Owners of compact wheel loaders of about 1,000 kg clear snow from yards and paths in winter, and level soil and gravel the rest of the year. They need a hydraulic dozer blade that the driver can angle left or right from the seat, to cast material aside without reversing. The loader already sets height and pitch. The blade will meet salt, wet, frost and hidden kerbs, and must wipe paving without marking it.

It is a middle-priced attachment for one loader model. The maker is a small steel fabrication shop, which won't pay for dedicated press tools, casting patterns or moulds at this volume.

The loader's carrier has a 25 mm cross bar and two 24 mm locking pins, 680 mm apart, 311 mm below the bar's centre and 27.5 mm nearer the loader. It supplies oil through two lines.

| Target or limit | Value |
|---|---|
| Yearly volume | 200 |
| Overall width | at most 1,450 mm |
| Length, front to back, with the blade straight | at most 950 mm |
| Height of snow held | at least 400 mm |
| Mass | at most 155 kg |
| Angle each way, ending on a solid stop | at least 25° |
| Path width at full angle | at least 1,000 mm |
| Steady push, before the wheels slip | 9 kN |
| Swings back against the steady push on either end | at any angle |
| Rated push, anywhere along the edge | 12 kN |
| Blow without lasting bend, anywhere along the edge | 18 kN |
| Steel above paving | at least 15 mm |
| Edge wear taken up by adjustment | at least 15 mm |
| Oil supply | 160 bar |
| Loader's sockets | ISO 7241-A, 3/8, 800 mm behind the cross bar |
| Oil ports | G 3/8, ISO 228 |
| Cost | not above the middle of the market |

**Design reasoning**

**Where the push goes**

The push acts at the ground, the loader holds the blade higher up, and the worst place is a corner. So I have three cases: 18 kN at mid-blade, which tries to pitch the blade; 18 kN at a corner, which tries to turn it; and 9 kN at a corner, against which the oil must still swing it back.

**Where to put the pivot**

The blade turns about one upright kingpin. Close behind the blade it would save length and keep the blade centred. But with 150 mm from blade to pin and 90 mm from pin to hitch, only 240 mm is left between them, and a cylinder with the stroke I need is 426 mm long when closed. I put the pin 490 mm behind the back of the blade and 90 mm ahead of the hitch, so the cylinders lie fore and aft beside the arm.

This has a price. The wiping edge is 590 mm ahead of the pin, so at full angle the blade's middle moves 590 × sin 28.9° = 285 mm sideways. The trailing corner then stands 845 mm from the centre line.

**One cylinder or two**

The steady push on that corner makes 9 × 0.845 = 7.6 kN m. A single 50 mm cylinder with a 30 mm rod pulls 20 kN at 160 bar. At its longest its lever is 133 mm, so it gives 2.7 kN m. One cylinder would need a bore of about 75 mm, and would push 71 kN into one side of the frame.

Two 50/30 cylinders, cross-connected, do better. Each line feeds the cap side of one and the rod side of the other, so one pushes 31 kN while the other pulls 20 kN, alike both ways. Their levers run from 133 to 200 mm. Leaving full angle they give 31.4 × 0.200 + 20.1 × 0.133 = 9.0 kN m, and nowhere in the swing less than 8.2.

**Ending the swing**

An 18 kN blow on the trailing corner makes 15.2 kN m. Stop blocks in the 90 mm between kingpin and hitch would take 169 kN or more. The pistons work on longer levers, so they are the stops: one lands on its cap as the other lands on its gland. The pin positions and a 44.6 mm long piston make these coincide at 28.9°.

Both must land. The extended cylinder alone would take 15.2 / 0.133 = 114 kN, or about 530 MPa in the M18 × 1.5 stud that holds the piston. Shared, I estimate 54 kN there, and 60 kN if the landings differ by 0.5 mm. That is 250 to 280 MPa, before the nut's preload, in a steel that yields at 345. The nut's 150 N m loads the stud too, so its total stress has to be worked out before release.

**A thin blade that doesn't fold up**

The braces reach the blade 329 mm from its middle, so 311 mm overhangs. At 18 kN that is 5.6 kN m. A flat face 345 mm high would need plate about 17 mm thick, some 58 kg. Instead I fold the moldboard from 4.76 mm S355 and close a folded channel of the same plate against its back. The two skins, 204 mm high and about 46 mm apart, see roughly 125 MPa. Face and channel together weigh about 30 kg.

The face leans back 5.5°, and its upper band folds 30° forward to turn snow over. A press brake makes this fold and that of the top flange, where a curved board would need rolling. Below the box, six gussets and an 8 mm backing strip carry the foot. Each gusset's heel laps 20 mm up the box's back, so its thrust reaches the web edge-on as well as the thin floor.

**Arm and pivot**

The arm is 60 × 80 × 8 mm box tube. Pitching gives 18 × 0.256 = 4.6 kN m, about 125 MPa in the full section; at the sleeve I estimate up to 180. At full angle a blow on the leading corner puts over 13 kN across the arm: 18 × sin 28.9° = 8.7 kN from the blow, the rest from the cylinders. At its 60 mm wide root, 490 mm away, that would put some 130 kN through each side wall into a 4.76 mm web, so two 50 mm square braces spread it, with bulkheads behind them.

The arm's sleeve holds two bronze bushes, with centres 71 mm apart. In a mid-blade blow the lower one takes 18 × 256 / 71 + 9 = 74 kN, about 41 MPa. On a corner the cylinders add their thrust, and I estimate 95 kN, or 53 MPa. The kingpin's upper lug then takes about 45 kN, 41 mm from the middle of the bush beside it: 1.9 kN m, or about 450 MPa in a 34.9 mm pin. S355 would yield, so the pins are tempered 42CrMo4. A thrust ring on the lower pivot lug carries the blade's weight.

**Meeting the loader and the paving**

Two 19.05 mm hook plates have 27 mm throats for the cross bar and 25 mm holes for the locking pins. They are welded into a 9.53 mm S235 channel, 750 mm wide.

A steel edge would mark paving. Mine is 10 mm rubber belting that hangs 20 mm below the steel and curls forward. A clamp bar and four M12 bolts squeeze it to the face, and slots let it down by 20 mm as it wears.

**Making 200 a year**

Plate pieces are cut by laser or plasma and folded with standard tools, so I keep to four main thicknesses. Tubes and bars are sawn, then welded in jigs. Welding pulls lugs out of line, so their holes are bored or reamed in pairs afterwards. The sleeve is bored after it is welded into the arm, and the barrels are honed after their port bosses are on. Glands and pistons are turned from ductile iron bar, which needs no pattern. Rods are ground and chromed. Seals, hoses, fittings, couplers and fasteners are bought.

**Assembly**

Weld and coat the hitch and blade, with bores and threads masked. Fit seals to gland and piston. Slide the gland nut, the gland and the piston onto the rod, and tighten the piston nut to 150 N m, oiled. Push the rod group into the barrel, screw on the gland nut and test under pressure. Press in the bushes, set the sleeve between its lugs and drop in the kingpin. Pin in the cylinders, screw down the pins' tabs, then add fittings, hoses and the edge. Grease, cycle out the air, and check both landings at both ends.

**Check against the brief**

- Volume: met; nothing needs a dedicated press tool, pattern or mould.
- Width: met, 1,280 mm. Length: met, 837 mm with the blade straight.
- Snow height: met, about 450 mm at the band's front edge.
- Mass: met. The pieces add up to about 140 kg; with some 4 kg of weld metal, paint and oil that makes 144.
- Angle: met, 28.9° each way, on the pistons.
- Path: met, 1,280 × cos 28.9° = 1,121 mm. But it lies 285 mm to one side, so the wheel on the leading side can run in uncleared snow. Passes must overlap.
- Swinging back: met, against 9.0 / 0.845 = 10.6 kN at the worst angle.
- 9 and 12 kN: met in blade, arm and pivot by the sums above. The S235 hitch and the welds' fatigue have still to be worked out. Just off the stop, 12 kN at the trailing corner raises the trapped oil to about 181 bar; the hoses are rated for 225, but the loader's valve must hold it too, which its maker has yet to confirm.
- 18 kN: missed off the stops until relief valves are sure, and to be tested on them. I estimate up to 333 MPa in the box's floor over a gusset, against 355, and local yield at sharp weld corners and in the gland nut's relief. Before the test, the corners and relief need rounding, unless a finer sum clears them. The stops also need both pistons to land within 0.5 mm; the tolerances for that aren't worked out yet. Just off the stop the same blow asks for about 270 bar, more than the hoses' rating, so the loader's service lines must have relief valves set between 181 and 225 bar. The brief doesn't promise any. If the loader's maker can't confirm them, a crossover relief valve has to be sized and placed between the blade's two lines; the model has none.
- Steel above paving: met, just under 20 mm with a new strip, which must be let down after each 4 mm of wear to keep 15. Wear: met, 20 mm, though the curled strip can't be turned round for a second life.
- Oil supply and ports: met; 160 bar gives about 98 MPa of hoop stress where the barrel is thinnest, at the root of its thread, and the bosses are G 3/8.
- Sockets: met; the supply hoses reach about 1 m behind the bar when stretched.
- Carrier: met on paper; the hooks should be tried on a loader first.
- Soil and gravel: not shown. The rubber may fold back instead of cutting; a steel edge for its bolts has to be drawn and tried.
- Salt, wet and frost: not shown; the steel is painted and the box drains, but the coating has to be specified and salt-tested.
- Cost: not costed; parts and hours must be priced against rival blades before release.

The blade has no trip spring, so a kerb's blow goes on into the loader. At 18 kN it brakes some 1,140 kg of loader and blade at 1.6 g, which can throw the driver forward. Before release, trials against a kerb, from a crawl upwards, must find the top speed that keeps the blow below 18 kN. If that is too slow for clearing snow, the blade needs a trip edge, which isn't in the model. A warning plate, 240 × 60 mm, is welded to the back of the upper band, left of the middle, where it faces the driver. The plate and the manual state that speed, and tell the driver to wear the loader's seat belt. The plate's words are cut through it, 20 mm high, and picked out in white after coating. The model shows it blank, as the speed isn't known yet. The hoses bend as the blade swings, and must be watched for rubbing on the first one.

design.py (build123d, millimetres) builds the pieces and their assembly, and ends with product, the parts list, where each made piece names the folder of its shop programs. Its other words: bodies: what moves as one, the first standing still; joins: how the copies of a body hold; joints: a tree, each at 0 in the pose drawn; holds_by: the pair that keeps a setting, or hand, or load; stops: copies that meet at the end of a range; loops: pins that close a linkage; order: each copy with the way it comes from, and how far; show: about six seconds of the product at work; stands: false if it is held, hung or bolted down; mounted: what a wall, door or bench holds; slings: cloth or cord fast to two bodies; part_of: the larger machine; in_place: wound, tied or threaded where it sits; carries: the load of its use; yearly: how many are made in a year; spec: the ratings, loads, sizes and flows of such a product. Part 1 of 2:

FILE: design.py
"""Hydraulic angle blade for a compact wheel loader. It travels toward -x; its left side is -y."""
from math import acos, atan2, cos, degrees, dist, hypot, radians, sin, sqrt, tan

from build123d import *


# Stock plate
SKIN, RIB, PLATE, HEAVY = 4.76, 6.35, 9.53, 19.05

# Blade: the face leans back, its band folds forward and its top flange folds back
WIDTH = 1280
FOOT = (40, 20)
LEAN, BAND_FOLD = 5.5, 30
FACE_H, BAND_H, TOP_W, SKIN_R = 345, 102, 36, 7.5
BOARD_W = WIDTH - 2 * RIB
END_BACK, END_HEEL_Z, END_TOE, END_SLOPE, END_R, END_PROUD = 115, 115, 10, 30, 170, 2
BOX_X, BOX_Z = 110, (117, 321)  # boxed back
RIB_TOP, RIB_SHOULDER = (80, 470), (105, 405)
GUSSET_Y, GUSSET_LAP = (130, 358, 570), 20  # their heels reach so far up the back of the box
STRIP_W, STRIP_T, STRIP_AT = 40, 8, 10  # backing strip behind the foot of the face
VENT_D, DRAIN_IN = 8, 12  # vents and drains of the box
MARK_W, MARK_H, MARK_Y, MARK_AT = 240, 60, -300, 47  # warning plate; its middle is so far up the band's back

# Scraper edge; heights run up the face from its foot
RUBBER, RUBBER_TOP = 10, 120
LIP_AT, LIP_L, LIP_FOLD, LIP_R = 22, 50, 33, 25  # the lip curls forward, alike from end to end
RESET = 20  # slots behind the bar let the worn strip down so far
BAR_W, BAR_T, BAR_L = 60, 10, 1270
BOLT_H, BOLT_PITCH, BOLT_HOLE = 73, 405, 13.5
BOLT_Y = [(i - 1.5) * BOLT_PITCH for i in range(4)]

# Push frame and pivot
PIVOT_X, ARM_Z = 600, 256
ARM_W, ARM_H, TUBE_R = 60, 80, 10
ARM_WALL, BRACE_WALL = 8, 6.35
ARM_L, ARM_NOSE = PIVOT_X - BOX_X, ARM_W / 2
BRACE, BRACE_ANGLE, BRACE_ROOT = 50, 40, 466
BRACE_L = (BRACE_ROOT - BOX_X) / cos(radians(BRACE_ANGLE))
BRACE_Y = ARM_W / 2 + BRACE_L * sin(radians(BRACE_ANGLE))
BULKHEAD_Y = [(ARM_W - ARM_WALL) / 2] + [BRACE_Y + s * (BRACE - BRACE_WALL) / 2 / cos(radians(BRACE_ANGLE)) for s in (-1, 1)]
DRAIN_Y = [i * BRACE_Y / 2 for i in range(-3, 4)]  # one in the floor of each cell between the bulkheads
SLEEVE_D, SLEEVE_L, SEAT_D = 52, 118, 42
ARM_HOLE = SLEEVE_D + 0.3
BUSH_L, BUSH_PRESS, COLLAR_D, COLLAR_T = 50, 0.07, 52, 3
BUSH_CLOSE = 0.05  # the bore closes by so much as the bush is pressed in
RING_D, RING_PLAY = 95, 0.6
RING_HOLE = 40  # clears the kingpin, whose bores are cut after the rings are welded on
KING_D, KING_L, PIN_D, PIN_L, PIN_PLAY, PIN_PROUD = 35, 204, 25, 76, 0.1, 3
KING_NIPPLE, PIN_NIPPLE = 10, 8  # M10 x 1 and M8 x 1, for DIN 71412 nipples
NIPPLE_DEPTH, CROSS_D, WAY_PAST = 8, 4, 2.5  # grease ways
KING_CROSS, PIN_CROSS = 84, 35  # they open between the bushes and inside the eyes
TAB_RIM, TAB_END_R, TAB_HOLE, TAB_SCREW, TAB_WASHER = 9, 12, 9, (22, 39), 2.5
TAB_REACH, TAB_ANGLE = hypot(*TAB_SCREW), degrees(atan2(TAB_SCREW[1], TAB_SCREW[0]))

# Hitch; the hook's places are measured from the channel's lower front corner
HITCH_X, HITCH_Z = 690, 94
HITCH_W, HITCH_H, HITCH_FLANGE = 750, 310, 54
HITCH_R = 11.5  # brake radius
HOOK_Y, HOOK_BACK, HOOK_WAIST, HOOK_TIP, HOOK_FOOT, HOOK_GAP = 340, 80, 215, 359, 13, 1.2
THROAT_D, THROAT_Z, CROWN, CROWN_R = 27, 372, (89, 379), 36  # for a carrier rod of 25 diameter
LOCK, LOCK_D, LOBE_R = (121, 62), 25, 28  # for a locking pin of 24 diameter
STIFFENER_W, STIFFENER_T, STIFFENER_L = 50, 12, 2 * HOOK_Y - HEAVY
PIVOT_LUG = (HITCH_X - PIVOT_X, 30, 50)  # reach, straight side, nose radius
LUG_SIDE, LUG_NOSE, LOWER_BASE, LUG_BASE = 20, 27, 348, 120
HITCH_LUG_Y, BLADE_LUG_Y = 220, 75  # middles of the cylinder lugs' bases, where the thrust runs out
PIVOT_LUG_DZ = SLEEVE_L / 2 + COLLAR_T + RING_PLAY + SKIN + HEAVY / 2
STIFFENER_Z = (ARM_Z - PIVOT_LUG_DZ, ARM_Z + PIVOT_LUG_DZ)
LUG_Z = (BOX_Z[1] + PLATE / 2, 376)
ROD_LUG_Z = 363  # the upper lugs on the blade butt on the back of the moldboard's fold

# Cylinders 50/30
BASE_PIN, AXIS_Z = (648, 194), 344
UPPER_BASE = 2 * HITCH_LUG_Y - LUG_BASE  # the upper pivot lug butts on the cylinder lugs
ROD_PIN = (135, 90)  # its lugs butt on the moldboard
BORE, TUBE_D, ROD_D, ROD_UNDER, CLOSED = 50, 60, 30, 0.08, 426  # the rod is ground under size, for its chrome
EYE_D, EYE_T, EYE_L, EYE_R = 50, 26, 38, 8
PILOT_D, PILOT_L, PILOT_PLAY, PILOT_DEPTH = 8, 4, 0.1, 5  # centres an eye on its cap or rod for welding
CAP_T, SPIGOT_D, SPIGOT_L, NOSE_D, CAP_L, RECESS_D, RECESS_L = 14, 49.9, 12, 42, 41, 34, 25
BARREL_AT, BARREL_L, BARREL_THREAD, FINE = EYE_L + CAP_T, 300, 26, 1.5
SEAM_DEEP, SEAM_WIDE = 4, 2.8  # each half of the V-groove between cap and barrel, which the weld fills
PORTS, PORT_D, PRESSURE = (74, 305), 6, 160
RELIEF_D, RELIEF_L = 51, 10  # takes the piston's seal past the rod port untouched
BOSS_D, BOSS_TOP, BOSS_DEPTH = 28, 59, 20
G38, G38_PITCH, G38_CORE, G38_L = 16.662, 1.337, 15.25, 15  # ISO 228 G3/8
GLAND_L, GLAND_NOSE, GLAND_IN, FLANGE_D, FLANGE_T, SNOUT_D, GLAND_BORE = 66, 12, 51, 57, 6, 45, ROD_D + 0.5
GLAND_AT = BARREL_AT + BARREL_L - GLAND_IN
NUT_D, NUT_L, NUT_THREAD, NUT_DEPTH, NUT_HOLE, NUT_RELIEF = 70, 37, 22, 29, SNOUT_D + 1, 60.5
PEG_D, PEG_DEPTH, PEG_PCD = 5, 5, 58  # for a face spanner
PISTON_D, NECK_D, NECK_PLAY, STUD_D, STUD_L, STUD_IN = 49.5, 20, 0.05, 18, 23, 6
ROD_L, ROD_BEVEL = CLOSED - 2 * EYE_L - CAP_L + STUD_L, 10  # bevelled down to its pilot for the eye's weld
LEAD, BORE_LEAD, ROD_LEAD = 1 / tan(radians(20)), 1.2, 1  # seals pass 20 degree lead-ins
PORT_RELIEF = [(d, PORTS[1] - BARREL_AT + s * (RELIEF_L + (RELIEF_D - d) * LEAD) / 2)  # diameter, distance from the cap
               for d, s in ((BORE, 1), (RELIEF_D, 1), (RELIEF_D, -1), (BORE, -1))]
# Seal grooves as diameter, start and width
GUIDE_GROOVE, ROD_SEAL_GROOVE, WIPER_GROOVE = (33, 6, 9.7), (38, 42, 6.3), (38, 60, 4)
WIPER_MOUTH, WIPER_H = 36, 7  # housing of a 30 x 38 x 4/7 snap-in wiper, whose lip stands out of the gland
GLAND_GROOVE = (44.4, 24, 6.1)
BAND_GROOVE, SEAL_GROOVE, NECK_GROOVE = (47, 5, 9.7), (42.5, 22, 3.2), (23.2, 24, 2.65)

# The swing ends when one piston lands on its cap and, with it, the other on its gland:
# each cylinder then holds its own stalled force, and the kingpin gets none of it
SPAN = dist(BASE_PIN, ROD_PIN)
SPLAY = degrees(atan2(BASE_PIN[1] - ROD_PIN[1], BASE_PIN[0] - ROD_PIN[0]))
CRANKS = [dist(pin, (PIVOT_X, 0)) for pin in (BASE_PIN, ROD_PIN)]
OPENING = [degrees(acos((CRANKS[0] ** 2 + CRANKS[1] ** 2 - n ** 2) / (2 * CRANKS[0] * CRANKS[1]))) for n in (SPAN, CLOSED)]
SWING = OPENING[0] - OPENING[1]
STROKE = [CLOSED - SPAN, sqrt(CRANKS[0] ** 2 + CRANKS[1] ** 2 - 2 * CRANKS[0] * CRANKS[1] * cos(radians(OPENING[0] + SWING))) - SPAN]
PISTON_L = round(GLAND_AT - EYE_L - CAP_L - (STROKE[1] - STROKE[0]), 1)
ROD_END = [(STUD_D - 3, 0), (STUD_D, 1.5), (STUD_D, STUD_L + STUD_IN),  # diameter, distance from the tip
           (NECK_D - NECK_PLAY, STUD_L + STUD_IN + LEAD), (NECK_D - NECK_PLAY, STUD_L + PISTON_L),
           (ROD_D - ROD_UNDER - 2 * ROD_LEAD, STUD_L + PISTON_L), (ROD_D - ROD_UNDER, STUD_L + PISTON_L + ROD_LEAD * LEAD)]

# Fittings: ISO 8434-1 size 8L, M14 x 1.5, on DN6 hose
UNION_D, UNION_AF, UNION_H, UNION_IN, CONE_D, CONE_L, OIL_D = 14, 17, 17, 9, 10.1, 5, 6
SEAL_WASHER, ADAPTER_H, TEE_H, BRANCH_Z, BRANCH_L = 2, 20, 48, 25, 22
COUPLER_AF, COUPLER_L, TIP_D, TIP_L = 22, 62, 17.3, 20
DUST_D, DUST_WALL, DUST_FLANGE, DUST_BARB, DUST_GRIP = 22, 2, 27, 0.8, 0.3
PARK, HOLDER_R = (93, 341), 17  # x and z of the parked couplers
ELBOW_H, ELBOW_R, ELBOW_OUT, STEM_D, STRAIGHT_OUT = 34, 16, 30, 8.5, 24
FERRULE_D, FERRULE_L, HOSE_D, HOSE_BORE, HOSE_IN, GUARD_D, GUARD_PITCH = 18.5, 35, 13, 6.4, 28, 19, 13
GUARD_WALL, GUARD_SLIT = 1.2, (4.2, 4.8)  # the guard is a thin crowned strip, with a slit between its turns

UP = (Align.CENTER, Align.CENTER, Align.MIN)
CUT = Mode.SUBTRACT


def walk(start, *legs):
    """Corners of a line of (length, degrees from upright) legs."""
    points = [start]
    for length, angle in legs:
        points.append((points[-1][0] + length * sin(radians(angle)), points[-1][1] + length * cos(radians(angle))))
    return points


def tangent(point, centre, radius, side):
    """Where a line from the point touches a circle."""
    a = atan2(point[1] - centre[1], point[0] - centre[0]) + side * acos(radius / dist(point, centre))
    return centre[0] + radius * cos(a), centre[1] + radius * sin(a)


def board_back(z):
    """x of the moldboard's back at a height."""
    return FOOT[0] + (z - FOOT[1]) * tan(radians(LEAN)) + SKIN / cos(radians(LEAN))


def behind(height, depth):
    """The point so far up the face, and so far behind the moldboard."""
    return walk(FOOT, (height, LEAN), (SKIN + depth, LEAN + 90))[-1]


def disc(d, z0, z1, mode=Mode.ADD):
    with Locations((0, 0, z0)):
        Cylinder(d / 2, z1 - z0, align=UP, mode=mode)


def hexagon(across_flats, z0, z1):
    with BuildSketch(Plane.XY.offset(z0)) as flats:
        RegularPolygon(across_flats / 2, 6, major_radius=False)
    with BuildPart() as head:
        extrude(flats.sketch, z1 - z0)
        with BuildSketch(Plane.XZ):
            r, c = across_flats / 2, across_flats * 0.06
            Polygon((0, z0), (r, z0), (1.2 * r, z0 + c), (1.2 * r, z1 - c), (r, z1), (0, z1), align=None)
        revolve(axis=Axis.Z, mode=Mode.INTERSECT)
    add(head.part)


def groove(d, start, width, outside=None):
    """A seal groove: in the bore, or in the given outside diameter."""
    disc(outside + 1 if outside else d, start, start + width, CUT)
    if outside:
        disc(d, start, start + width)


def rims(part, *places):
    """The round edges at (diameter, z)."""
    return [e for e in part.edges().filter_by(GeomType.CIRCLE) for d, z in places
            if abs(2 * e.radius - d) < 0.01 and dist(tuple(e.arc_center), (0, 0, z)) < 0.01]


def folded(line, thickness, radius, width):
    """A sheet folded along a centre line in XZ."""
    with BuildPart() as sheet:
        with BuildSketch(Plane.XZ):
            with BuildLine():
                FilletPolyline(*line, radius=radius + thickness / 2)
            trace(line_width=thickness)
        extrude(amount=width / 2, both=True)
    return sheet.part


def bolt_holes():
    with Locations(*[Pos(0, y, BOLT_H) * Rot(0, 90, 0) for y in BOLT_Y]):
        Cylinder(BOLT_HOLE / 2, 3 * RUBBER, mode=CUT)


# Centre lines of the folded pieces; the moldboard starts from the foot of the face
BAND_IN, TOP_IN = SKIN / 2 * tan(radians(BAND_FOLD / 2)), SKIN / 2
BOARD_LINE = walk((SKIN / 2, 0), (FACE_H + BAND_IN, 0), (BAND_H + BAND_IN - TOP_IN, -BAND_FOLD), (TOP_W - TOP_IN, 90 - BAND_FOLD))
BOX_H = BOX_Z[1] - BOX_Z[0]
BOX_LINE = [(board_back(BOX_Z[0] + SKIN) - BOX_X, SKIN / 2), (-SKIN / 2, SKIN / 2),
            (-SKIN / 2, BOX_H - SKIN / 2), (board_back(BOX_Z[1]) - BOX_X, BOX_H - SKIN / 2)]
BOX_VENTS = [(y, ARM_Z - BOX_Z[0] - h / 2 + wall + VENT_D / 2)  # arm and braces cover them, and drain through them
             for y, h, wall in ((-BRACE_Y, BRACE, BRACE_WALL), (0, ARM_H, ARM_WALL), (BRACE_Y, BRACE, BRACE_WALL))]
HITCH_LINE = [(HITCH_FLANGE, PLATE / 2), (PLATE / 2, PLATE / 2), (PLATE / 2, HITCH_H - PLATE / 2), (HITCH_FLANGE, HITCH_H - PLATE / 2)]
SCRAPER_LINE = walk((-RUBBER / 2, RUBBER_TOP), (RUBBER_TOP - LIP_AT, 180), (LIP_L, 180 + LIP_FOLD))
BAND_LEAN = LEAN - BAND_FOLD
BOARD_FRONT = walk(FOOT, (FACE_H, LEAN), (BAND_H + END_PROUD, BAND_LEAN), (TOP_W + END_PROUD, BAND_LEAN + 90))
FOLD_BACK = behind(FACE_H - SKIN_R * tan(radians(BAND_FOLD / 2)), -SKIN - SKIN_R)[0] + SKIN_R + SKIN  # x of the fold's back


def make_moldboard():
    with BuildPart() as p:
        add(folded(BOARD_LINE, SKIN, SKIN_R, BOARD_W))
        bolt_holes()
    return p.part


def make_end_plate():
    crest = BOARD_FRONT[-1]
    shoulder = (END_BACK, crest[1] - (END_BACK - crest[0]) / tan(radians(END_SLOPE)))
    with BuildPart() as p:
        with BuildSketch(Pos(-FOOT[0], -FOOT[1])) as s:
            Polygon(*BOARD_FRONT, shoulder, (END_BACK, END_HEEL_Z), (FOOT[0] + END_TOE, FOOT[1]), align=None)
            fillet(s.vertices().sort_by_distance(shoulder)[0], END_R)
        extrude(amount=RIB / 2, both=True)
    return p.part


def make_back_box():
    with BuildPart() as p:
        add(folded(BOX_LINE, SKIN, SKIN_R, BOARD_W))
        with Locations(*[Pos(0, y, z) * Rot(0, 90, 0) for y, z in BOX_VENTS]):
            Cylinder(VENT_D / 2, 3 * SKIN, mode=CUT)
        with Locations(*[(BOX_LINE[0][0] + DRAIN_IN, y, 0) for y in DRAIN_Y]):
            Cylinder(VENT_D / 2, 3 * SKIN, mode=CUT)
    return p.part


def make_rib():
    """Stands on the box beside a pair of lugs, and props the band and the top flange."""
    foot = (board_back(BOX_Z[1]), BOX_Z[1])
    knee = behind(FACE_H + 2 * BAND_IN, 0)
    back = walk(knee, (BAND_H + 2 * BAND_IN - SKIN, BAND_LEAN), (TOP_W - SKIN + 0.5, BAND_LEAN + 90))
    with BuildPart() as p:
        with BuildSketch(Pos(-foot[0], -foot[1])) as s:
            Polygon(foot, *back, (back[-1][0], RIB_TOP[1]), RIB_TOP, RIB_SHOULDER, (RIB_SHOULDER[0], BOX_Z[1]), align=None)
            chamfer(s.vertices().sort_by_distance(back[1])[0], SKIN_R)
        extrude(amount=RIB / 2, both=True)
    return p.part


def make_warning_plate():
    """Faces the driver from the back of the band. Its words are cut through it, but aren't drawn."""
    with BuildPart() as p:
        Box(SKIN, MARK_W, MARK_H)
    return p.part


def make_gusset():
    """Hangs from the box and props the backing strip; its heel wraps the box's bend, and bears on the web."""
    top, corner, step = (board_back(BOX_Z[0]), BOX_Z[0]), (BOX_X, BOX_Z[0]), STRIP_AT + STRIP_W
    with BuildPart() as p:
        with BuildSketch(Pos(-top[0], -top[1])) as s:
            Polygon(top, behind(step, 0), behind(step, STRIP_T), behind(STRIP_AT, STRIP_T), behind(STRIP_AT, 2 * STRIP_T),
                    (END_BACK, END_HEEL_Z), (END_BACK, BOX_Z[0] + GUSSET_LAP), (BOX_X, BOX_Z[0] + GUSSET_LAP), corner, align=None)
            fillet(s.vertices().sort_by_distance(corner)[0], SKIN_R + SKIN - 1)
        extrude(amount=RIB / 2, both=True)
    return p.part


def make_backing_strip():
    with BuildPart() as p:
        Box(STRIP_T, BOARD_W, STRIP_W)
    return p.part


def make_bulkhead():
    """Stands in the box behind a side wall of the arm or a brace; its clipped corners vent the box."""
    web, low, high = BOX_X - SKIN, BOX_Z[0] + SKIN, BOX_Z[1] - SKIN
    with BuildPart() as p:
        with BuildSketch(Pos(-web, -low)) as s:
            Polygon((board_back(low) + 1, low), (web, low), (web, high), (board_back(high) + 1, high), align=None)
            chamfer(s.vertices().group_by(Axis.X)[-1], SKIN_R)
        extrude(amount=PLATE / 2, both=True)
    return p.part


def make_coupler_holder():
    """Stands in the corner between box and moldboard, round a parked coupler's dust cap."""
    top = PARK[1] + HOLDER_R
    with BuildPart() as p:
        with BuildSketch(Pos(-PARK[0], -PARK[1])) as s:
            Polygon((board_back(BOX_Z[1]), BOX_Z[1]), (BOX_X, BOX_Z[1]), (BOX_X, top), (board_back(top), top), align=None)
            fillet(s.vertices().sort_by_distance((BOX_X, top))[0], HOLDER_R)
            with Locations(PARK):
                Circle(DUST_D / 2, mode=CUT)
        extrude(amount=SKIN / 2, both=True)
    return p.part


def box_tube(w, h, wall, x0, x1):
    with BuildPart() as tube:
        with BuildSketch(Plane.YZ.offset(x0)):
            RectangleRounded(w, h, TUBE_R)
            RectangleRounded(w - 2 * wall, h - 2 * wall, TUBE_R - wall, mode=CUT)
        extrude(amount=x1 - x0)
    return tube.part


def make_arm():
    """Its origin is on the kingpin's axis. Its walls run on round the sleeve, which passes through it and shuts its end."""
    with BuildPart() as p:
        add(box_tube(ARM_W, ARM_H, ARM_WALL, -ARM_L, ARM_NOSE))
        with BuildSketch():
            Rectangle(ARM_NOSE, ARM_W, align=(Align.MIN, Align.CENTER))
            Circle(ARM_NOSE, mode=CUT)
        extrude(amount=ARM_H / 2, both=True, mode=CUT)
        Cylinder(ARM_HOLE / 2, ARM_H, mode=CUT)
    return p.part


def make_brace():
    """Mitred to the back box at x = 0 and to the arm's side at its far end."""
    a = radians(BRACE_ANGLE)
    with BuildPart() as p:
        add(box_tube(BRACE, BRACE, BRACE_WALL, -BRACE, BRACE_L + BRACE))
        split(bisect_by=Plane((0, 0, 0), z_dir=(cos(a), -sin(a), 0)))
        split(bisect_by=Plane((BRACE_L, 0, 0), z_dir=(-sin(a), -cos(a), 0)))
    return p.part


def make_sleeve():
    with BuildPart() as p:
        disc(SLEEVE_D, 0, SLEEVE_L)
        disc(SEAT_D, 0, SLEEVE_L, CUT)
        chamfer(p.edges().filter_by(GeomType.CIRCLE), 1)
    return p.part


def make_bush():
    """Its collar lies between sleeve and thrust ring, so it can walk neither way."""
    bore = KING_D + BUSH_CLOSE
    with BuildPart() as p:
        disc(SEAT_D + BUSH_PRESS, -BUSH_L, 0)
        disc(COLLAR_D, 0, COLLAR_T)
        disc(bore, -BUSH_L, COLLAR_T, CUT)
        chamfer(rims(p, (SEAT_D + BUSH_PRESS, -BUSH_L), (bore, -BUSH_L), (bore, COLLAR_T)), 0.8)
    return p.part


def make_thrust_ring():
    with BuildPart() as p:
        disc(RING_D, -SKIN / 2, SKIN / 2)
        disc(RING_HOLE, -SKIN / 2, SKIN / 2, CUT)
    return p.part


def make_scraper():
    """Belting with two fabric plies; its lip is set hot over a form."""
    with BuildPart() as p:
        add(folded(SCRAPER_LINE, RUBBER, LIP_R, WIDTH))
        with BuildSketch(Plane.YZ):
            with Locations(*[(y, BOLT_H + RESET / 2) for y in BOLT_Y]):
                SlotCenterToCenter(RESET, BOLT_HOLE, rotation=90)
        extrude(amount=-RUBBER, mode=CUT)
    return p.part


def make_clamp_bar():
    with BuildPart() as p:
        with Locations((0, 0, BOLT_H)):
            Box(BAR_T, BAR_L, BAR_W)
        bolt_holes()
    return p.part


def make_hitch_plate():
    return folded(HITCH_LINE, PLATE, HITCH_R, HITCH_W)


def make_stiffener():
    """Backs a pivot lug inside the channel, from hook to hook."""
    with BuildPart() as p:
        Box(STIFFENER_W, STIFFENER_L, STIFFENER_T)
    return p.part

def make_hook_plate():
    heel, waist, foot = (HITCH_FLANGE, PLATE), (HOOK_BACK, HOOK_WAIST), (HOOK_FOOT, HITCH_H + HOOK_GAP)
    tip, slot_x, slot_z = (CROWN[0] + CROWN_R - 2, HOOK_TIP), HITCH_FLANGE + HOOK_GAP, HITCH_H - PLATE - HOOK_GAP
    lobe = tangent(heel, LOCK, LOBE_R, 1), tangent(waist, LOCK, LOBE_R, -1)
    crown = tangent(tip, CROWN, CROWN_R, 1), tangent(foot, CROWN, CROWN_R, -1)
    throat = (HOOK_BACK, THROAT_Z), (HOOK_BACK + THROAT_D, THROAT_Z)
    corners = (PLATE, slot_z), (PLATE, PLATE)
    with BuildPart() as p:
        with BuildSketch() as s:
            with BuildLine():
                Polyline(crown[1], foot, (slot_x, foot[1]), (slot_x, slot_z), *corners, heel, lobe[0])
                RadiusArc(*lobe, -LOBE_R)
                Polyline(lobe[1], waist, throat[0])
                RadiusArc(*throat, THROAT_D / 2)
                Polyline(throat[1], (throat[1][0], HOOK_TIP), tip, crown[0])
                RadiusArc(*crown, -CROWN_R)
            make_face()
            fillet([s.vertices().sort_by_distance(c)[0] for c in corners], HITCH_R + 1)
            with Locations(LOCK):
                Circle(LOCK_D / 2, mode=CUT)
        extrude(amount=HEAVY / 2, both=True)
    return p.part


def lug(reach, side, nose, base, thickness, hole, tapped, skew=0):
    """A triangular lug round its pin, with its base skew to one side; the upper one of a pair is tapped M8 for the pin's tab."""
    left, right = [(reach - side, skew + s * base / 2) for s in (1, -1)]
    touch = tangent(left, (0, 0), nose, 1), tangent(right, (0, 0), nose, -1)
    with BuildPart() as p:
        with BuildSketch():
            with BuildLine():
                Polyline(touch[0], left, (reach, left[1]), (reach, right[1]), right, touch[1])
                ThreePointArc(touch[0], (-nose, 0), touch[1])
            make_face()
            Circle(hole / 2, mode=CUT)
            if tapped:
                with Locations(TAB_SCREW):
                    Circle(4, mode=CUT)
        extrude(amount=thickness / 2, both=True)
    return p.part


def make_lower_pivot_lug():
    return lug(*PIVOT_LUG, LOWER_BASE, HEAVY, KING_D, False)


def make_upper_pivot_lug():
    return lug(*PIVOT_LUG, UPPER_BASE, HEAVY, KING_D, True)


def hitch_lug(tapped):
    return lug(HITCH_X - BASE_PIN[0], LUG_SIDE, LUG_NOSE, LUG_BASE, PLATE, PIN_D, tapped, HITCH_LUG_Y - BASE_PIN[1])


def make_lower_cylinder_lug():
    return hitch_lug(False)


def make_upper_cylinder_lug():
    return hitch_lug(True)


def rod_lug(root, tapped):
    return lug(ROD_PIN[0] - root, LUG_SIDE, LUG_NOSE, LUG_BASE, PLATE, PIN_D, tapped, ROD_PIN[1] - BLADE_LUG_Y)


def make_lower_rod_lug():
    return rod_lug(board_back(BOX_Z[1] + PLATE), False)


def make_upper_rod_lug():
    return rod_lug(FOLD_BACK, True)


def pin(d, length, cross, nipple):
    """A plain pin that stands proud of its tab for the weld; the grease way's cross hole lies square to the thrust."""
    with BuildPart() as p:
        disc(d - PIN_PLAY, -length, PIN_PROUD)
        chamfer(rims(p, (d - PIN_PLAY, -length)), 1.5)
        chamfer(rims(p, (d - PIN_PLAY, PIN_PROUD)), 0.5)
        disc(nipple - 1, -cross - WAY_PAST, PIN_PROUD, CUT)
        disc(nipple, PIN_PROUD - NIPPLE_DEPTH, PIN_PROUD, CUT)
        with Locations(Pos(0, 0, -cross) * Rot(90, 0, 0)):
            Cylinder(CROSS_D / 2, d, mode=CUT)
    return p.part


def make_kingpin():
    return pin(KING_D, KING_L, KING_CROSS, KING_NIPPLE)


def make_cylinder_pin():
    return pin(PIN_D, PIN_L, PIN_CROSS, PIN_NIPPLE)


def tab(d):
    big = d / 2 + TAB_RIM
    a = acos((big - TAB_END_R) / TAB_REACH)
    x0, y0, x1, y1 = big * cos(a), big * sin(a), TAB_REACH + TAB_END_R * cos(a), TAB_END_R * sin(a)
    with BuildPart() as p:
        with BuildSketch():
            with BuildLine():
                ThreePointArc((x0, y0), (-big, 0), (x0, -y0))
                Line((x0, -y0), (x1, -y1))
                ThreePointArc((x1, -y1), (TAB_REACH + TAB_END_R, 0), (x1, y1))
                Line((x1, y1), (x0, y0))
            make_face()
            Circle(d / 2 + PIN_PLAY, mode=CUT)
            with Locations((TAB_REACH, 0)):
                Circle(TAB_HOLE / 2, mode=CUT)
        extrude(amount=SKIN)
    return p.part


def make_kingpin_tab():
    return tab(KING_D)


def make_pin_tab():
    return tab(PIN_D)


def make_eye():
    with BuildPart() as p:
        with BuildSketch():
            Circle(EYE_D / 2)
            Rectangle(EYE_L, EYE_D, align=(Align.MIN, Align.CENTER))
        extrude(amount=EYE_T / 2, both=True)
        fillet([e for e in p.edges().filter_by(Plane.XY) if e.center().X < EYE_L - 1], EYE_R)
        Cylinder(PIN_D / 2, EYE_T, mode=CUT)
        with Locations(Pos(EYE_L, 0, 0) * Rot(0, 90, 0)):
            Hole(PILOT_D / 2, PILOT_DEPTH)
    return p.part


def seam_bevel(z, way):
    """Half of the weld groove between cap and barrel."""
    with BuildSketch(Plane.XZ) as half:
        Polygon((TUBE_D / 2 - SEAM_DEEP, z), (TUBE_D / 2, z), (TUBE_D / 2, z + way * SEAM_WIDE), align=None)
    revolve(half.sketch, Axis.Z, mode=CUT)


def make_cap():
    with BuildPart() as p:
        disc(TUBE_D, 0, CAP_T)
        disc(SPIGOT_D, CAP_T, CAP_T + SPIGOT_L)
        disc(NOSE_D, CAP_T + SPIGOT_L, CAP_L)  # the piston lands on this nose
        disc(RECESS_D, CAP_L - RECESS_L, CAP_L, CUT)  # room for the piston nut
        disc(PILOT_D - PILOT_PLAY, -PILOT_L, 0)
        chamfer(rims(p, (TUBE_D, 0)), 3)
        seam_bevel(CAP_T, -1)
        chamfer(rims(p, (SPIGOT_D, CAP_T + SPIGOT_L), (NOSE_D, CAP_L)), 1)
    return p.part


def make_barrel():
    with BuildPart() as p:
        disc(TUBE_D, 0, BARREL_L)
        disc(BORE, 0, BARREL_L, CUT)
        chamfer(rims(p, (TUBE_D, BARREL_L)), 1.2)
        seam_bevel(0, 1)
        with BuildSketch(Plane.XZ):
            Polygon(*[(d / 2, z) for d, z in PORT_RELIEF], align=None)
        revolve(axis=Axis.Z, mode=CUT)
        with Locations((0, 0, BARREL_L - BORE_LEAD * LEAD)):
            Cone(BORE / 2, BORE / 2 + BORE_LEAD, BORE_LEAD * LEAD, align=UP, mode=CUT)
        with Locations(*[Pos(0, 0, s - BARREL_AT) * Rot(0, -90, 0) for s in PORTS]):
            Cylinder(PORT_D / 2, TUBE_D, align=UP, mode=CUT)
    return p.part


def make_port_boss():
    """Its origin is on the barrel's axis."""
    with BuildPart() as p:
        disc(BOSS_D, 0, BOSS_TOP)
        chamfer(rims(p, (BOSS_D, BOSS_TOP)), 0.5)
        Cylinder(TUBE_D / 2, 2 * BOSS_D, rotation=(0, 90, 0), mode=CUT)
        disc(G38, BOSS_TOP - G38_L, BOSS_TOP, CUT)
        disc(G38_CORE, BOSS_TOP - BOSS_DEPTH, BOSS_TOP, CUT)
        disc(PORT_D, 0, BOSS_TOP, CUT)
    return p.part


def make_gland():
    with BuildPart() as p:
        disc(NOSE_D, 0, GLAND_NOSE)  # leaves the port open
        disc(SPIGOT_D, GLAND_NOSE, GLAND_IN)
        disc(FLANGE_D, GLAND_IN, GLAND_IN + FLANGE_T)
        disc(SNOUT_D, GLAND_IN + FLANGE_T, GLAND_L)
        chamfer(rims(p, (SPIGOT_D, GLAND_NOSE), (SNOUT_D, GLAND_L)), 1)
        groove(*GLAND_GROOVE, SPIGOT_D)
        disc(GLAND_BORE, 0, GLAND_L, CUT)
        for seat in GUIDE_GROOVE, ROD_SEAL_GROOVE, WIPER_GROOVE:
            groove(*seat)
        disc(WIPER_MOUTH, WIPER_GROOVE[1], GLAND_L, CUT)
    return p.part


def make_gland_nut():
    with BuildPart() as p:
        disc(NUT_D, 0, NUT_L)
        disc(TUBE_D, 0, NUT_THREAD, CUT)
        disc(NUT_RELIEF, NUT_THREAD, NUT_DEPTH, CUT)
        disc(NUT_HOLE, 0, NUT_L, CUT)
        chamfer(rims(p, (NUT_D, 0), (NUT_D, NUT_L)), 1.5)
        with Locations((0, 0, NUT_L)), PolarLocations(PEG_PCD / 2, 2):
            Hole(PEG_D / 2, PEG_DEPTH)
    return p.part


def make_rod():
    """Its stud is M18 x 1.5, and runs out inside the piston without a relief. The nut is tightened to 150 N m, oiled."""
    with BuildPart() as p:
        with BuildSketch(Plane.XZ):
            Polygon((0, 0), *[(d / 2, z) for d, z in ROD_END], ((ROD_D - ROD_UNDER) / 2, ROD_L), (0, ROD_L), align=None)
        revolve(axis=Axis.Z)
        chamfer(rims(p, (ROD_D - ROD_UNDER, ROD_L)), ROD_BEVEL)
        disc(PILOT_D - PILOT_PLAY, ROD_L, ROD_L + PILOT_L)
    return p.part


def make_piston():
    with BuildPart() as p:
        disc(PISTON_D, 0, PISTON_L)
        groove(*BAND_GROOVE, PISTON_D)
        groove(*SEAL_GROOVE, PISTON_D)
        disc(NECK_D, 0, PISTON_L, CUT)
        groove(*NECK_GROOVE)
        chamfer(rims(p, (PISTON_D, 0), (PISTON_D, PISTON_L)), 0.8)
        chamfer(rims(p, (NECK_D, PISTON_L)), 0.5)
    return p.part


# Bought pieces
def make_ring(outside, bore, height):
    with BuildPart() as p:
        disc(outside, 0, height)
        disc(bore, 0, height, CUT)
    return p.part


def make_o_ring(bore, cord):
    with BuildPart() as p:
        Torus((bore + cord) / 2, cord / 2)
    return p.part


def make_lip_seal(height):
    """A U-ring for the rod; its lips open toward z = 0."""
    a, b = ROD_D / 2, ROD_SEAL_GROOVE[0] / 2
    with BuildPart() as p:
        with BuildSketch(Plane.XZ):
            Polygon((a - 0.4, 0), (a + 1.2, 0), (a + 1.5, 0.7 * height), (b - 1.5, 0.7 * height), (b - 1.2, 0), (b + 0.4, 0), (b, height), (a, height), align=None)
        revolve(axis=Axis.Z)
    return p.part


def make_wiper():
    """Its heel snaps into the groove; its lip leans out through the gland's mouth onto the rod."""
    a, b, heel, neck = ROD_D / 2, WIPER_GROOVE[0] / 2, WIPER_GROOVE[2], WIPER_MOUTH / 2 - 0.5
    with BuildPart() as p:
        with BuildSketch(Plane.XZ):
            Polygon((a + 0.6, 0), (b, 0), (b, heel), (neck, heel), (a + 0.5, WIPER_H), (a - 0.3, WIPER_H), (a + 0.6, heel), align=None)
        revolve(axis=Axis.Z)
    return p.part


def make_bolt(d, length, across_flats, head):
    with BuildPart() as p:
        hexagon(across_flats, 0, head)
        disc(d, -length, 0)
    return p.part


def make_lock_nut(d, across_flats, flats, height):
    with BuildPart() as p:
        hexagon(across_flats, 0, flats)
        disc(across_flats * 0.9, flats, height)
        disc(d, 0, height, CUT)
    return p.part


def make_nipple(d):
    with BuildPart() as p:
        disc(d, -5.5, 0)
        hexagon(d + 1, 0, 4)
        disc(5, 4, 9)
        with Locations((0, 0, 10.5)):
            Sphere(3.25)
    return p.part


def make_adapter():
    with BuildPart() as p:
        disc(G38, -12, 0)
        hexagon(22, 0, 8)
        disc(UNION_D, 8, ADAPTER_H)
        cone(ADAPTER_H, CUT)
        disc(OIL_D, -12, ADAPTER_H, CUT)
    return p.part


def cone(z, mode=Mode.ADD):
    """The 24 degree sealing cone of a union, from its mouth at z downward."""
    with Locations((0, 0, z - CONE_L)):
        Cone(CONE_D / 2 - CONE_L * tan(radians(12)), CONE_D / 2, CONE_L, align=UP, mode=mode)


def swivel_nut():
    hexagon(UNION_AF, 0, UNION_H)
    disc(UNION_D, 0, UNION_IN, CUT)
    cone(UNION_IN)


def ferrule(plane):
    """A crimped ferrule, from the plane on, that grips the hose's end."""
    with BuildPart() as p:
        disc(FERRULE_D, 0, FERRULE_L)
        chamfer(rims(p, (FERRULE_D, 0)), 2)
        with Locations((0, 0, 5)), PolarLocations(FERRULE_D / 2 + 1, 8):
            Cylinder(1.6, FERRULE_L, align=UP, mode=CUT)
        disc(HOSE_D, FERRULE_L - HOSE_IN, FERRULE_L, CUT)
        disc(OIL_D, 0, FERRULE_L, CUT)
    add(plane * p.part)


def make_tee():
    branch = Pos(0, 0, BRANCH_Z) * Rot(0, 90, 0)
    with BuildPart() as p:
        swivel_nut()
        with Locations((0, 0, UNION_H)):
            Box(UNION_D + 1, UNION_D + 1, TEE_H - UNION_H - 14, align=UP)
        disc(UNION_D, UNION_H, TEE_H)
        with Locations(branch):
            disc(UNION_D, 0, BRANCH_L)
            cone(BRANCH_L, CUT)
            disc(OIL_D, 0, BRANCH_L, CUT)
        cone(TEE_H, CUT)
        disc(OIL_D, 0, TEE_H, CUT)
    return p.part


def make_bent_hose_end():
    with BuildPart() as p:
        swivel_nut()
        ferrule(Plane((ELBOW_OUT, 0, ELBOW_H), z_dir=(1, 0, 0)))
        with BuildLine(Plane.XZ) as stem:
            FilletPolyline((0, UNION_IN), (0, ELBOW_H), (ELBOW_OUT, ELBOW_H), radius=ELBOW_R)
        for d, mode in (STEM_D, Mode.ADD), (OIL_D, CUT):
            with BuildSketch(Plane.XY.offset(UNION_IN)):
                Circle(d / 2)
            sweep(path=stem.wire(), mode=mode)
        disc(OIL_D, 0, UNION_IN, CUT)
    return p.part


def make_straight_hose_end():
    with BuildPart() as p:
        swivel_nut()
        disc(STEM_D + 2, UNION_H, STRAIGHT_OUT)
        ferrule(Plane.XY.offset(STRAIGHT_OUT))
        disc(OIL_D, 0, STRAIGHT_OUT, CUT)
    return p.part


def make_coupler():
    """ISO 7241-A male half; its origin is at the end of its M14 stub."""
    with BuildPart() as p:
        disc(UNION_D, -12, 0)
        hexagon(COUPLER_AF, TIP_L - COUPLER_L, -12)
        disc(TIP_D, -COUPLER_L, TIP_L - COUPLER_L)
        cone(0, CUT)
        disc(OIL_D, -COUPLER_L, 0, CUT)
    return p.part


def make_dust_cap():
    """A parking socket, with its mouth at z = 0: it stays snapped into its holder, and grips the coupler's tip."""
    back = -DUST_WALL - SKIN
    with BuildPart() as p:
        disc(DUST_FLANGE, -DUST_WALL, 0)
        disc(DUST_D, -TIP_L - DUST_WALL, 0)
        with Locations((0, 0, back - 4 * DUST_BARB)):
            Cone(DUST_D / 2, DUST_D / 2 + DUST_BARB, 4 * DUST_BARB, align=UP)
        disc(TIP_D - DUST_GRIP, -TIP_L, 0, CUT)
    return p.part


def make_hose(start, bends, end):
    """A hose in its guard, between two ferrule mouths."""
    tips = [Plane(mouth).offset(-HOSE_IN) for mouth in (start, end)]
    with BuildLine() as line:
        Line(tips[0].origin, start.position)
        run = Spline(start.position, *bends, end.position, tangents=(tips[0].z_dir, -tips[1].z_dir), tangent_scalars=(1, 1))
        Line(end.position, tips[1].origin)
    count = round(run.length / GUARD_PITCH)
    turns = [run.location_at((i + 0.7) / (count + 0.4)) * Rot(0, 0, 100 * i) for i in range(count)]
    with BuildPart() as air:  # under the crown of a turn, and out through its slit
        Sphere(GUARD_D / 2 - GUARD_WALL)
        disc(GUARD_D, *GUARD_SLIT)
        Cylinder(HOSE_D / 2, GUARD_D, mode=CUT)
    with BuildPart() as skin:
        with Locations(*turns):
            Sphere(GUARD_D / 2)  # the turns of the spiral guard as rings
        with Locations(start, end):
            disc(HOSE_D, -HOSE_IN, GUARD_PITCH / 2)
        with Locations(*turns):
            add(air.part, mode=CUT)
    outside = [face for face in skin.faces() if all((face.center() - tip.origin).length > 1 for tip in tips)]
    bore = Shell.sweep(tips[0] * Wire.make_circle(HOSE_BORE / 2), line.wire())
    cut_ends = [(tip * (Circle(HOSE_D / 2) - Circle(HOSE_BORE / 2))).face() for tip in tips]
    return Solid(Shell([*outside, *bore.faces(), *cut_ends]))


# Places
UPRIGHT = Rot(90, 0, 0)  # stands a flat plate in XZ
FACE = Pos(FOOT[0], 0, FOOT[1]) * Rot(0, LEAN, 0)
KNEE = behind(FACE_H + 2 * BAND_IN, 0)
BAND_BACK = Pos(KNEE[0], 0, KNEE[1]) * Rot(0, BAND_LEAN, 0)
SIDES = (-1, 1)  # left, right
BASES = [Pos(BASE_PIN[0], s * BASE_PIN[1], AXIS_Z) * Rot(0, 0, 180 + s * SPLAY) for s in SIDES]
CLEVISES = ([(Pos(BASE_PIN[0], s * BASE_PIN[1]), s, LUG_Z[1]) for s in SIDES]
            + [(Pos(ROD_PIN[0], s * ROD_PIN[1]) * Rot(0, 0, 180), s, ROD_LUG_Z) for s in SIDES])
LOWER_LUGS = [at * Pos(0, 0, LUG_Z[0]) * Rot(90 - 90 * hand, 0, 0) for at, hand, _ in CLEVISES]
UPPER_LUGS = [at * Pos(0, 0, z) * Rot(90 - 90 * hand, 0, 0) for at, hand, z in CLEVISES]
TABS = [at * Pos(0, 0, z + PLATE / 2) * Rot(0, 0, hand * TAB_ANGLE) for at, hand, z in CLEVISES]
KING_TAB = Pos(PIVOT_X, 0, ARM_Z + PIVOT_LUG_DZ + HEAVY / 2) * Rot(0, 0, TAB_ANGLE)
BOLTS = [FACE * Pos(0, y, BOLT_H) * Rot(0, -90, 0) for y in BOLT_Y]
ROD_AT = SPAN - EYE_L - ROD_L
PISTON_AT = ROD_AT + STUD_L
BOSSES = [base * Pos(s, 0, 0) for base in BASES for s in PORTS]  # left cap, left rod, right cap, right rod
UNIONS = [boss.position + (0, 0, BOSS_TOP + SEAL_WASHER + ADAPTER_H - UNION_IN) for boss in BOSSES]
TEES = [Pos(at) * Rot(0, 0, heading) for at, heading in zip(UNIONS[2:], (185, -25))]
ELBOWS = [Pos(at + (0, 0, rise)) * Rot(0, 0, heading) for at, rise, heading in
          zip(UNIONS, (0, 0, TEE_H - UNION_IN, TEE_H - UNION_IN), (135, -20, -15, -30))]
# The supply hoses reach 1 m behind the hitch; parked, they lie over the frame, plugged into their dust caps on the blade
SOCKETS = [Pos(PARK[0], y, PARK[1]) * Rot(tip, 0, 0) for y, tip in ((400, 90), (-600, -90))]
PARKED = [at * Pos(0, 0, COUPLER_L - TIP_L - UNION_IN) for at in SOCKETS]
STRAIGHTS = [tee * Pos(BRANCH_L - UNION_IN, 0, BRANCH_Z) * Rot(0, 90, 0) for tee in TEES] + PARKED
MOUTHS = ([at * Pos(ELBOW_OUT + FERRULE_L, 0, ELBOW_H) * Rot(0, 90, 0) for at in ELBOWS]
          + [at * Pos(0, 0, STRAIGHT_OUT + FERRULE_L) for at in STRAIGHTS])
HOSES = {  # line A feeds the right rod side and the left cap side, line B the other two
    "Supply hose A": (MOUTHS[3], [(453, 71, 473), (522, 26, 450), (570, -21, 422), (605, -81, 412), (614, -150, 404),
                                  (592, -204, 391), (532, -257, 363), (460, -262, 345), (394, -231, 332), (336, -180, 311),
                                  (264, -122, 296), (184, -129, 293), (140, -196, 298), (130, -331, 313), (109, -429, 333)], MOUTHS[7]),
    "Supply hose B": (MOUTHS[2], [(704, 140, 476), (743, 102, 472), (741, 48, 465), (658, -20, 464), (574, -27, 452),
                                  (508, -14, 434), (463, -3, 409), (393, 5, 356), (328, 18, 314), (274, 58, 296),
                                  (224, 115, 292), (163, 178, 305), (121, 223, 327)], MOUTHS[6]),
    "Cross hose A": (MOUTHS[5], [(476, 103, 436), (544, 106, 424), (580, 66, 410), (561, 16, 397), (495, -7, 389),
                                 (439, -18, 378), (406, -53, 383), (420, -100, 408), (460, -112, 425)], MOUTHS[0]),
    "Cross hose B": (MOUTHS[4], [(458, 168, 434), (422, 146, 415), (415, 95, 390), (445, 45, 374), (487, -5, 367),
                                 (530, -59, 366), (557, -119, 370), (549, -167, 388), (503, -188, 419), (448, -172, 442)], MOUTHS[1]),
}


def on_axes(station, piece):
    """A round piece on each cylinder's axis."""
    return [base * Pos(station, 0, 0) * Rot(0, 90, 0) * piece for base in BASES]

def at_all(places, piece):
    return [place * piece for place in places]


if __name__ == "__main__":
    eye = make_eye()
    screws = [at * Pos(TAB_REACH, 0, SKIN) for at in TABS + [KING_TAB]]
    front = RUBBER + BAR_T
    assembly = Compound(children=[
        Pos(HITCH_X, 0, HITCH_Z) * make_hitch_plate(),  # Hitch plate-1

        *at_all([Pos(HITCH_X, s * HOOK_Y, HITCH_Z) * UPRIGHT for s in SIDES], make_hook_plate()),  # Hook plate
        *at_all([Pos(HITCH_X + PLATE + STIFFENER_W / 2, 0, z) for z in STIFFENER_Z], make_stiffener()),  # Stiffener
        Pos(PIVOT_X, 0, ARM_Z - PIVOT_LUG_DZ) * make_lower_pivot_lug(),  # Lower pivot lug-1
        Pos(PIVOT_X, 0, ARM_Z + PIVOT_LUG_DZ) * make_upper_pivot_lug(),  # Upper pivot lug-1
        *at_all(LOWER_LUGS[:2], make_lower_cylinder_lug()),  # Lower cylinder lug
        *at_all(LOWER_LUGS[2:], make_lower_rod_lug()),  # Lower rod lug
        *at_all(UPPER_LUGS[:2], make_upper_cylinder_lug()),  # Upper cylinder lug
        *at_all(UPPER_LUGS[2:], make_upper_rod_lug()),  # Upper rod lug
        FACE * make_moldboard(),  # Moldboard-1
        BAND_BACK * Pos(SKIN / 2, MARK_Y, MARK_AT) * make_warning_plate(),  # Warning plate-1
        *at_all([Pos(FOOT[0], s * (WIDTH - RIB) / 2, FOOT[1]) * UPRIGHT for s in SIDES], make_end_plate()),  # End plate
        Pos(BOX_X, 0, BOX_Z[0]) * make_back_box(),  # Back box-1
        *at_all([Pos(BOX_X - SKIN, s * y, BOX_Z[0] + SKIN) * UPRIGHT for s in SIDES for y in BULKHEAD_Y], make_bulkhead()),  # Bulkhead
        FACE * Pos(SKIN + STRIP_T / 2, 0, STRIP_AT + STRIP_W / 2) * make_backing_strip(),  # Backing strip-1
        *at_all([Pos(board_back(BOX_Z[1]), s * (BLADE_LUG_Y + (LUG_BASE + RIB) / 2), BOX_Z[1]) * UPRIGHT for s in SIDES], make_rib()),  # Rib
        *at_all([Pos(board_back(BOX_Z[0]), s * y, BOX_Z[0]) * UPRIGHT for s in SIDES for y in GUSSET_Y], make_gusset()),  # Gusset
        Pos(PIVOT_X, 0, ARM_Z) * make_arm(),  # Arm-1
        *at_all([Pos(BOX_X, s * BRACE_Y, ARM_Z) * Rot(90 + 90 * s, 0, 0) * Rot(0, 0, BRACE_ANGLE) for s in SIDES], make_brace()),  # Brace
        Pos(PIVOT_X, 0, ARM_Z - SLEEVE_L / 2) * make_sleeve(),  # Sleeve-1
        *at_all([Pos(PIVOT_X, 0, ARM_Z + s * SLEEVE_L / 2) * Rot(90 - 90 * s, 0, 0) for s in SIDES], make_bush()),  # Bush
        *at_all([Pos(PIVOT_X, 0, ARM_Z + s * (PIVOT_LUG_DZ - HEAVY / 2 - SKIN / 2)) for s in SIDES], make_thrust_ring()),  # Thrust ring
        FACE * make_scraper(),  # Scraper-1
        FACE * Pos(-RUBBER - BAR_T / 2, 0, 0) * make_clamp_bar(),  # Clamp bar-1
        *at_all([at * Pos(0, 0, front + 2.5) for at in BOLTS], make_bolt(12, 50, 18, 7.5)),  # Edge bolt
        *at_all([at * Pos(0, 0, z) for z in (front, -SKIN - 2.5) for at in BOLTS], make_ring(24, 13, 2.5)),  # Edge washer
        *at_all([at * Pos(0, 0, -SKIN - 2.5) * Rot(180, 0, 0) for at in BOLTS], make_lock_nut(12, 18, 10.8, 14.4)),  # Edge nut
        Pos(KING_TAB.position) * Pos(0, 0, SKIN) * make_kingpin(),  # Kingpin-1
        KING_TAB * make_kingpin_tab(),  # Kingpin tab-1
        *at_all([Pos(at.position) * Pos(0, 0, SKIN) for at in TABS], make_cylinder_pin()),  # Cylinder pin
        *at_all(TABS, make_pin_tab()),  # Pin tab
        *at_all(screws, make_ring(16.6, 8.7, TAB_WASHER)),  # Tab washer
        *at_all([at * Pos(0, 0, TAB_WASHER) for at in screws], make_bolt(8, 20, 13, 5.3)),  # Tab screw
        *at_all([at * Pos(0, 0, SKIN + PIN_PROUD) for at in TABS], make_nipple(PIN_NIPPLE)),  # Grease nipple
        KING_TAB * Pos(0, 0, SKIN + PIN_PROUD) * make_nipple(KING_NIPPLE),  # Kingpin nipple-1
        *at_all(BASES + [base * Pos(SPAN, 0, 0) * Rot(0, 0, 180) for base in BASES], eye),  # Eye
        *on_axes(EYE_L, make_cap()),  # Cap
        *on_axes(BARREL_AT, make_barrel()),  # Barrel
        *at_all(BOSSES, make_port_boss()),  # Port boss
        *on_axes(GLAND_AT, make_gland()),  # Gland
        *on_axes(GLAND_AT + GLAND_IN + FLANGE_T - NUT_DEPTH, make_gland_nut()),  # Gland nut
        *on_axes(GLAND_AT + GLAND_GROOVE[1] + 2.4, make_o_ring(44, 3.5)),  # Gland O-ring
        *on_axes(GLAND_AT + sum(GLAND_GROOVE[1:]) - 1.4, make_ring(BORE, GLAND_GROOVE[0], 1.4)),  # Back-up ring
        *on_axes(GLAND_AT + GUIDE_GROOVE[1] + 0.1, make_ring(GUIDE_GROOVE[0], ROD_D, 9.5)),  # Guide ring
        *on_axes(GLAND_AT + ROD_SEAL_GROOVE[1] + 0.6, make_lip_seal(5.7)),  # Rod seal
        *on_axes(GLAND_AT + WIPER_GROOVE[1], make_wiper()),  # Wiper
        *on_axes(ROD_AT, make_rod()),  # Rod
        *on_axes(PISTON_AT, make_piston()),  # Piston
        *on_axes(PISTON_AT, Rot(180, 0, 0) * make_lock_nut(STUD_D, 27, 15.1, 20)),  # Piston nut
        *on_axes(PISTON_AT + BAND_GROOVE[1] + 0.1, make_ring(BORE - 0.08, BAND_GROOVE[0], 9.5)),  # Wear band
        *on_axes(PISTON_AT + SEAL_GROOVE[1] + 0.1, make_ring(BORE, 46.9, 3)),  # Piston seal
        *on_axes(PISTON_AT + SEAL_GROOVE[1] + SEAL_GROOVE[2] / 2, make_o_ring(42, 2.62)),  # Expander O-ring
        *on_axes(PISTON_AT + NECK_GROOVE[1] + NECK_GROOVE[2] / 2, make_o_ring(NECK_D, 2)),  # Neck O-ring
        *at_all([at * Pos(0, 0, BOSS_TOP) for at in BOSSES], make_ring(23.8, 17.3, SEAL_WASHER)),  # Sealing washer
        *at_all([at * Pos(0, 0, BOSS_TOP + SEAL_WASHER) for at in BOSSES], make_adapter()),  # Adapter
        *at_all(TEES, make_tee()),  # Tee
        *at_all(ELBOWS, make_bent_hose_end()),  # Bent hose end
        *at_all(STRAIGHTS, make_straight_hose_end()),  # Straight hose end
        *at_all([at * Pos(0, 0, UNION_IN) for at in PARKED], make_coupler()),  # Coupler
        *at_all(SOCKETS, make_dust_cap()),  # Dust cap
        *at_all([Pos((at * Pos(0, 0, -DUST_WALL - SKIN / 2)).position) * UPRIGHT for at in SOCKETS], make_coupler_holder()),  # Coupler holder
        make_hose(*HOSES["Supply hose A"]),  # Supply hose A-1
        make_hose(*HOSES["Supply hose B"]),  # Supply hose B-1
        make_hose(*HOSES["Cross hose A"]),  # Cross hose A-1
        make_hose(*HOSES["Cross hose B"]),  # Cross hose B-1
    ])


def copies(name, *numbers):
    return [f"{name}-{n}" for n in numbers]


def each(n, *names):
    return [f"{name}-{n}" for name in names]


def made(name, material="structural steel S355", finish="#5e6062 paint", **more):
    return {name: {"folder": name.lower().replace(" ", "_"), "material": material, "finish": finish, **more}}


def bought(name, what, material="mild steel S235", finish="zinc steel", **more):
    return {name: {"bought": what, "material": material, "finish": finish, **more}}


def thread(male, d, pitch, start, end):
    return {"male": male, "d": d, "pitch": pitch, "from": start, "to": end}


def put(names, way, travel):
    return {"put": names, "from": list(way), "travel": travel}


def seat(names):
    """Seals and split rings are flexed into their grooves."""
    return [{"put": [name], "in_place": "opened"} for name in names]


X, Y, Z = Vector(1, 0, 0), Vector(0, 1, 0), Vector(0, 0, 1)
AXES = [Plane(base).x_dir for base in BASES]
SWIVEL = thread(False, UNION_D, FINE, [0, 0, 0], [0, 0, UNION_IN])
PIN_STEEL, PIN_FINISH, SEAL_FINISH = "alloy steel 42CrMo4", "#b0926a chromate", "black rubber"
SIX = range(1, 7)
GLAND_SEALS = ("Guide ring", "Rod seal", "Wiper", "Back-up ring", "Gland O-ring")
PISTON_SEALS = ("Neck O-ring", "Expander O-ring", "Piston seal", "Wear band")


def splay(swing):
    """The right cylinder's angle at a swing."""
    pin = X * PIVOT_X + (Vector(ROD_PIN) - X * PIVOT_X).rotate(Axis.Z, swing)
    return degrees(atan2(BASE_PIN[1] - pin.Y, BASE_PIN[0] - pin.X))


def barrel_body(n):
    ports = [c for k in (2 * n - 1, 2 * n) for c in each(k, "Port boss", "Sealing washer", "Adapter", "Bent hose end")]
    return each(n, "Eye", "Cap", "Barrel", "Gland", "Gland nut", *GLAND_SEALS) + ports


def cylinder_steps(n):
    out, bosses = AXES[n - 1], (2 * n - 1, 2 * n)
    return [
        {"group": f"gland {n}", "steps": [{"put": each(n, "Gland")}, *seat(each(n, *GLAND_SEALS))]},
        {"group": f"piston {n}", "steps": [{"put": each(n, "Piston")}, *seat(each(n, *PISTON_SEALS))]},
        {"group": f"rod {n}", "steps": [
            {"put": each(n, "Rod")}, put(each(n + 2, "Eye"), out, 40), put(each(n, "Gland nut"), -out, 300),
            put([f"@gland {n}"], -out, 300), put([f"@piston {n}"], -out, 80), put(each(n, "Piston nut"), -out, 40)]},
        {"group": f"cylinder {n}", "steps": [
            {"put": each(n, "Barrel")}, put(copies("Port boss", *bosses), Z, 30),  # the barrel is honed after these welds
            put(each(n, "Cap"), -out, 50), put(each(n, "Eye"), -out, 40),
            put([f"@rod {n}"], out, 260)]},  # the nut is screwed home last
    ]


product = {
    "name": "Hydraulic angle blade",
    "yearly": 200,
    "part_of": "compact wheel loader",
    "stands": False,
    "mounted": copies("Hook plate", 1, 2),
    "pieces": {
        **made("Hitch plate", "mild steel S235"), **made("Hook plate"), **made("Stiffener"), **made("Lower pivot lug"),
        **made("Upper pivot lug"), **made("Lower cylinder lug"), **made("Upper cylinder lug"),
        **made("Lower rod lug"), **made("Upper rod lug"), **made("Coupler holder"),
        **made("Moldboard"), **made("End plate"), **made("Back box"), **made("Rib"), **made("Gusset"),
        **made("Bulkhead"), **made("Backing strip"), **made("Arm"), **made("Brace"), **made("Sleeve"), **made("Clamp bar"), **made("Warning plate"),
        **made("Bush", "phosphor bronze", "bronze"), **made("Thrust ring"),
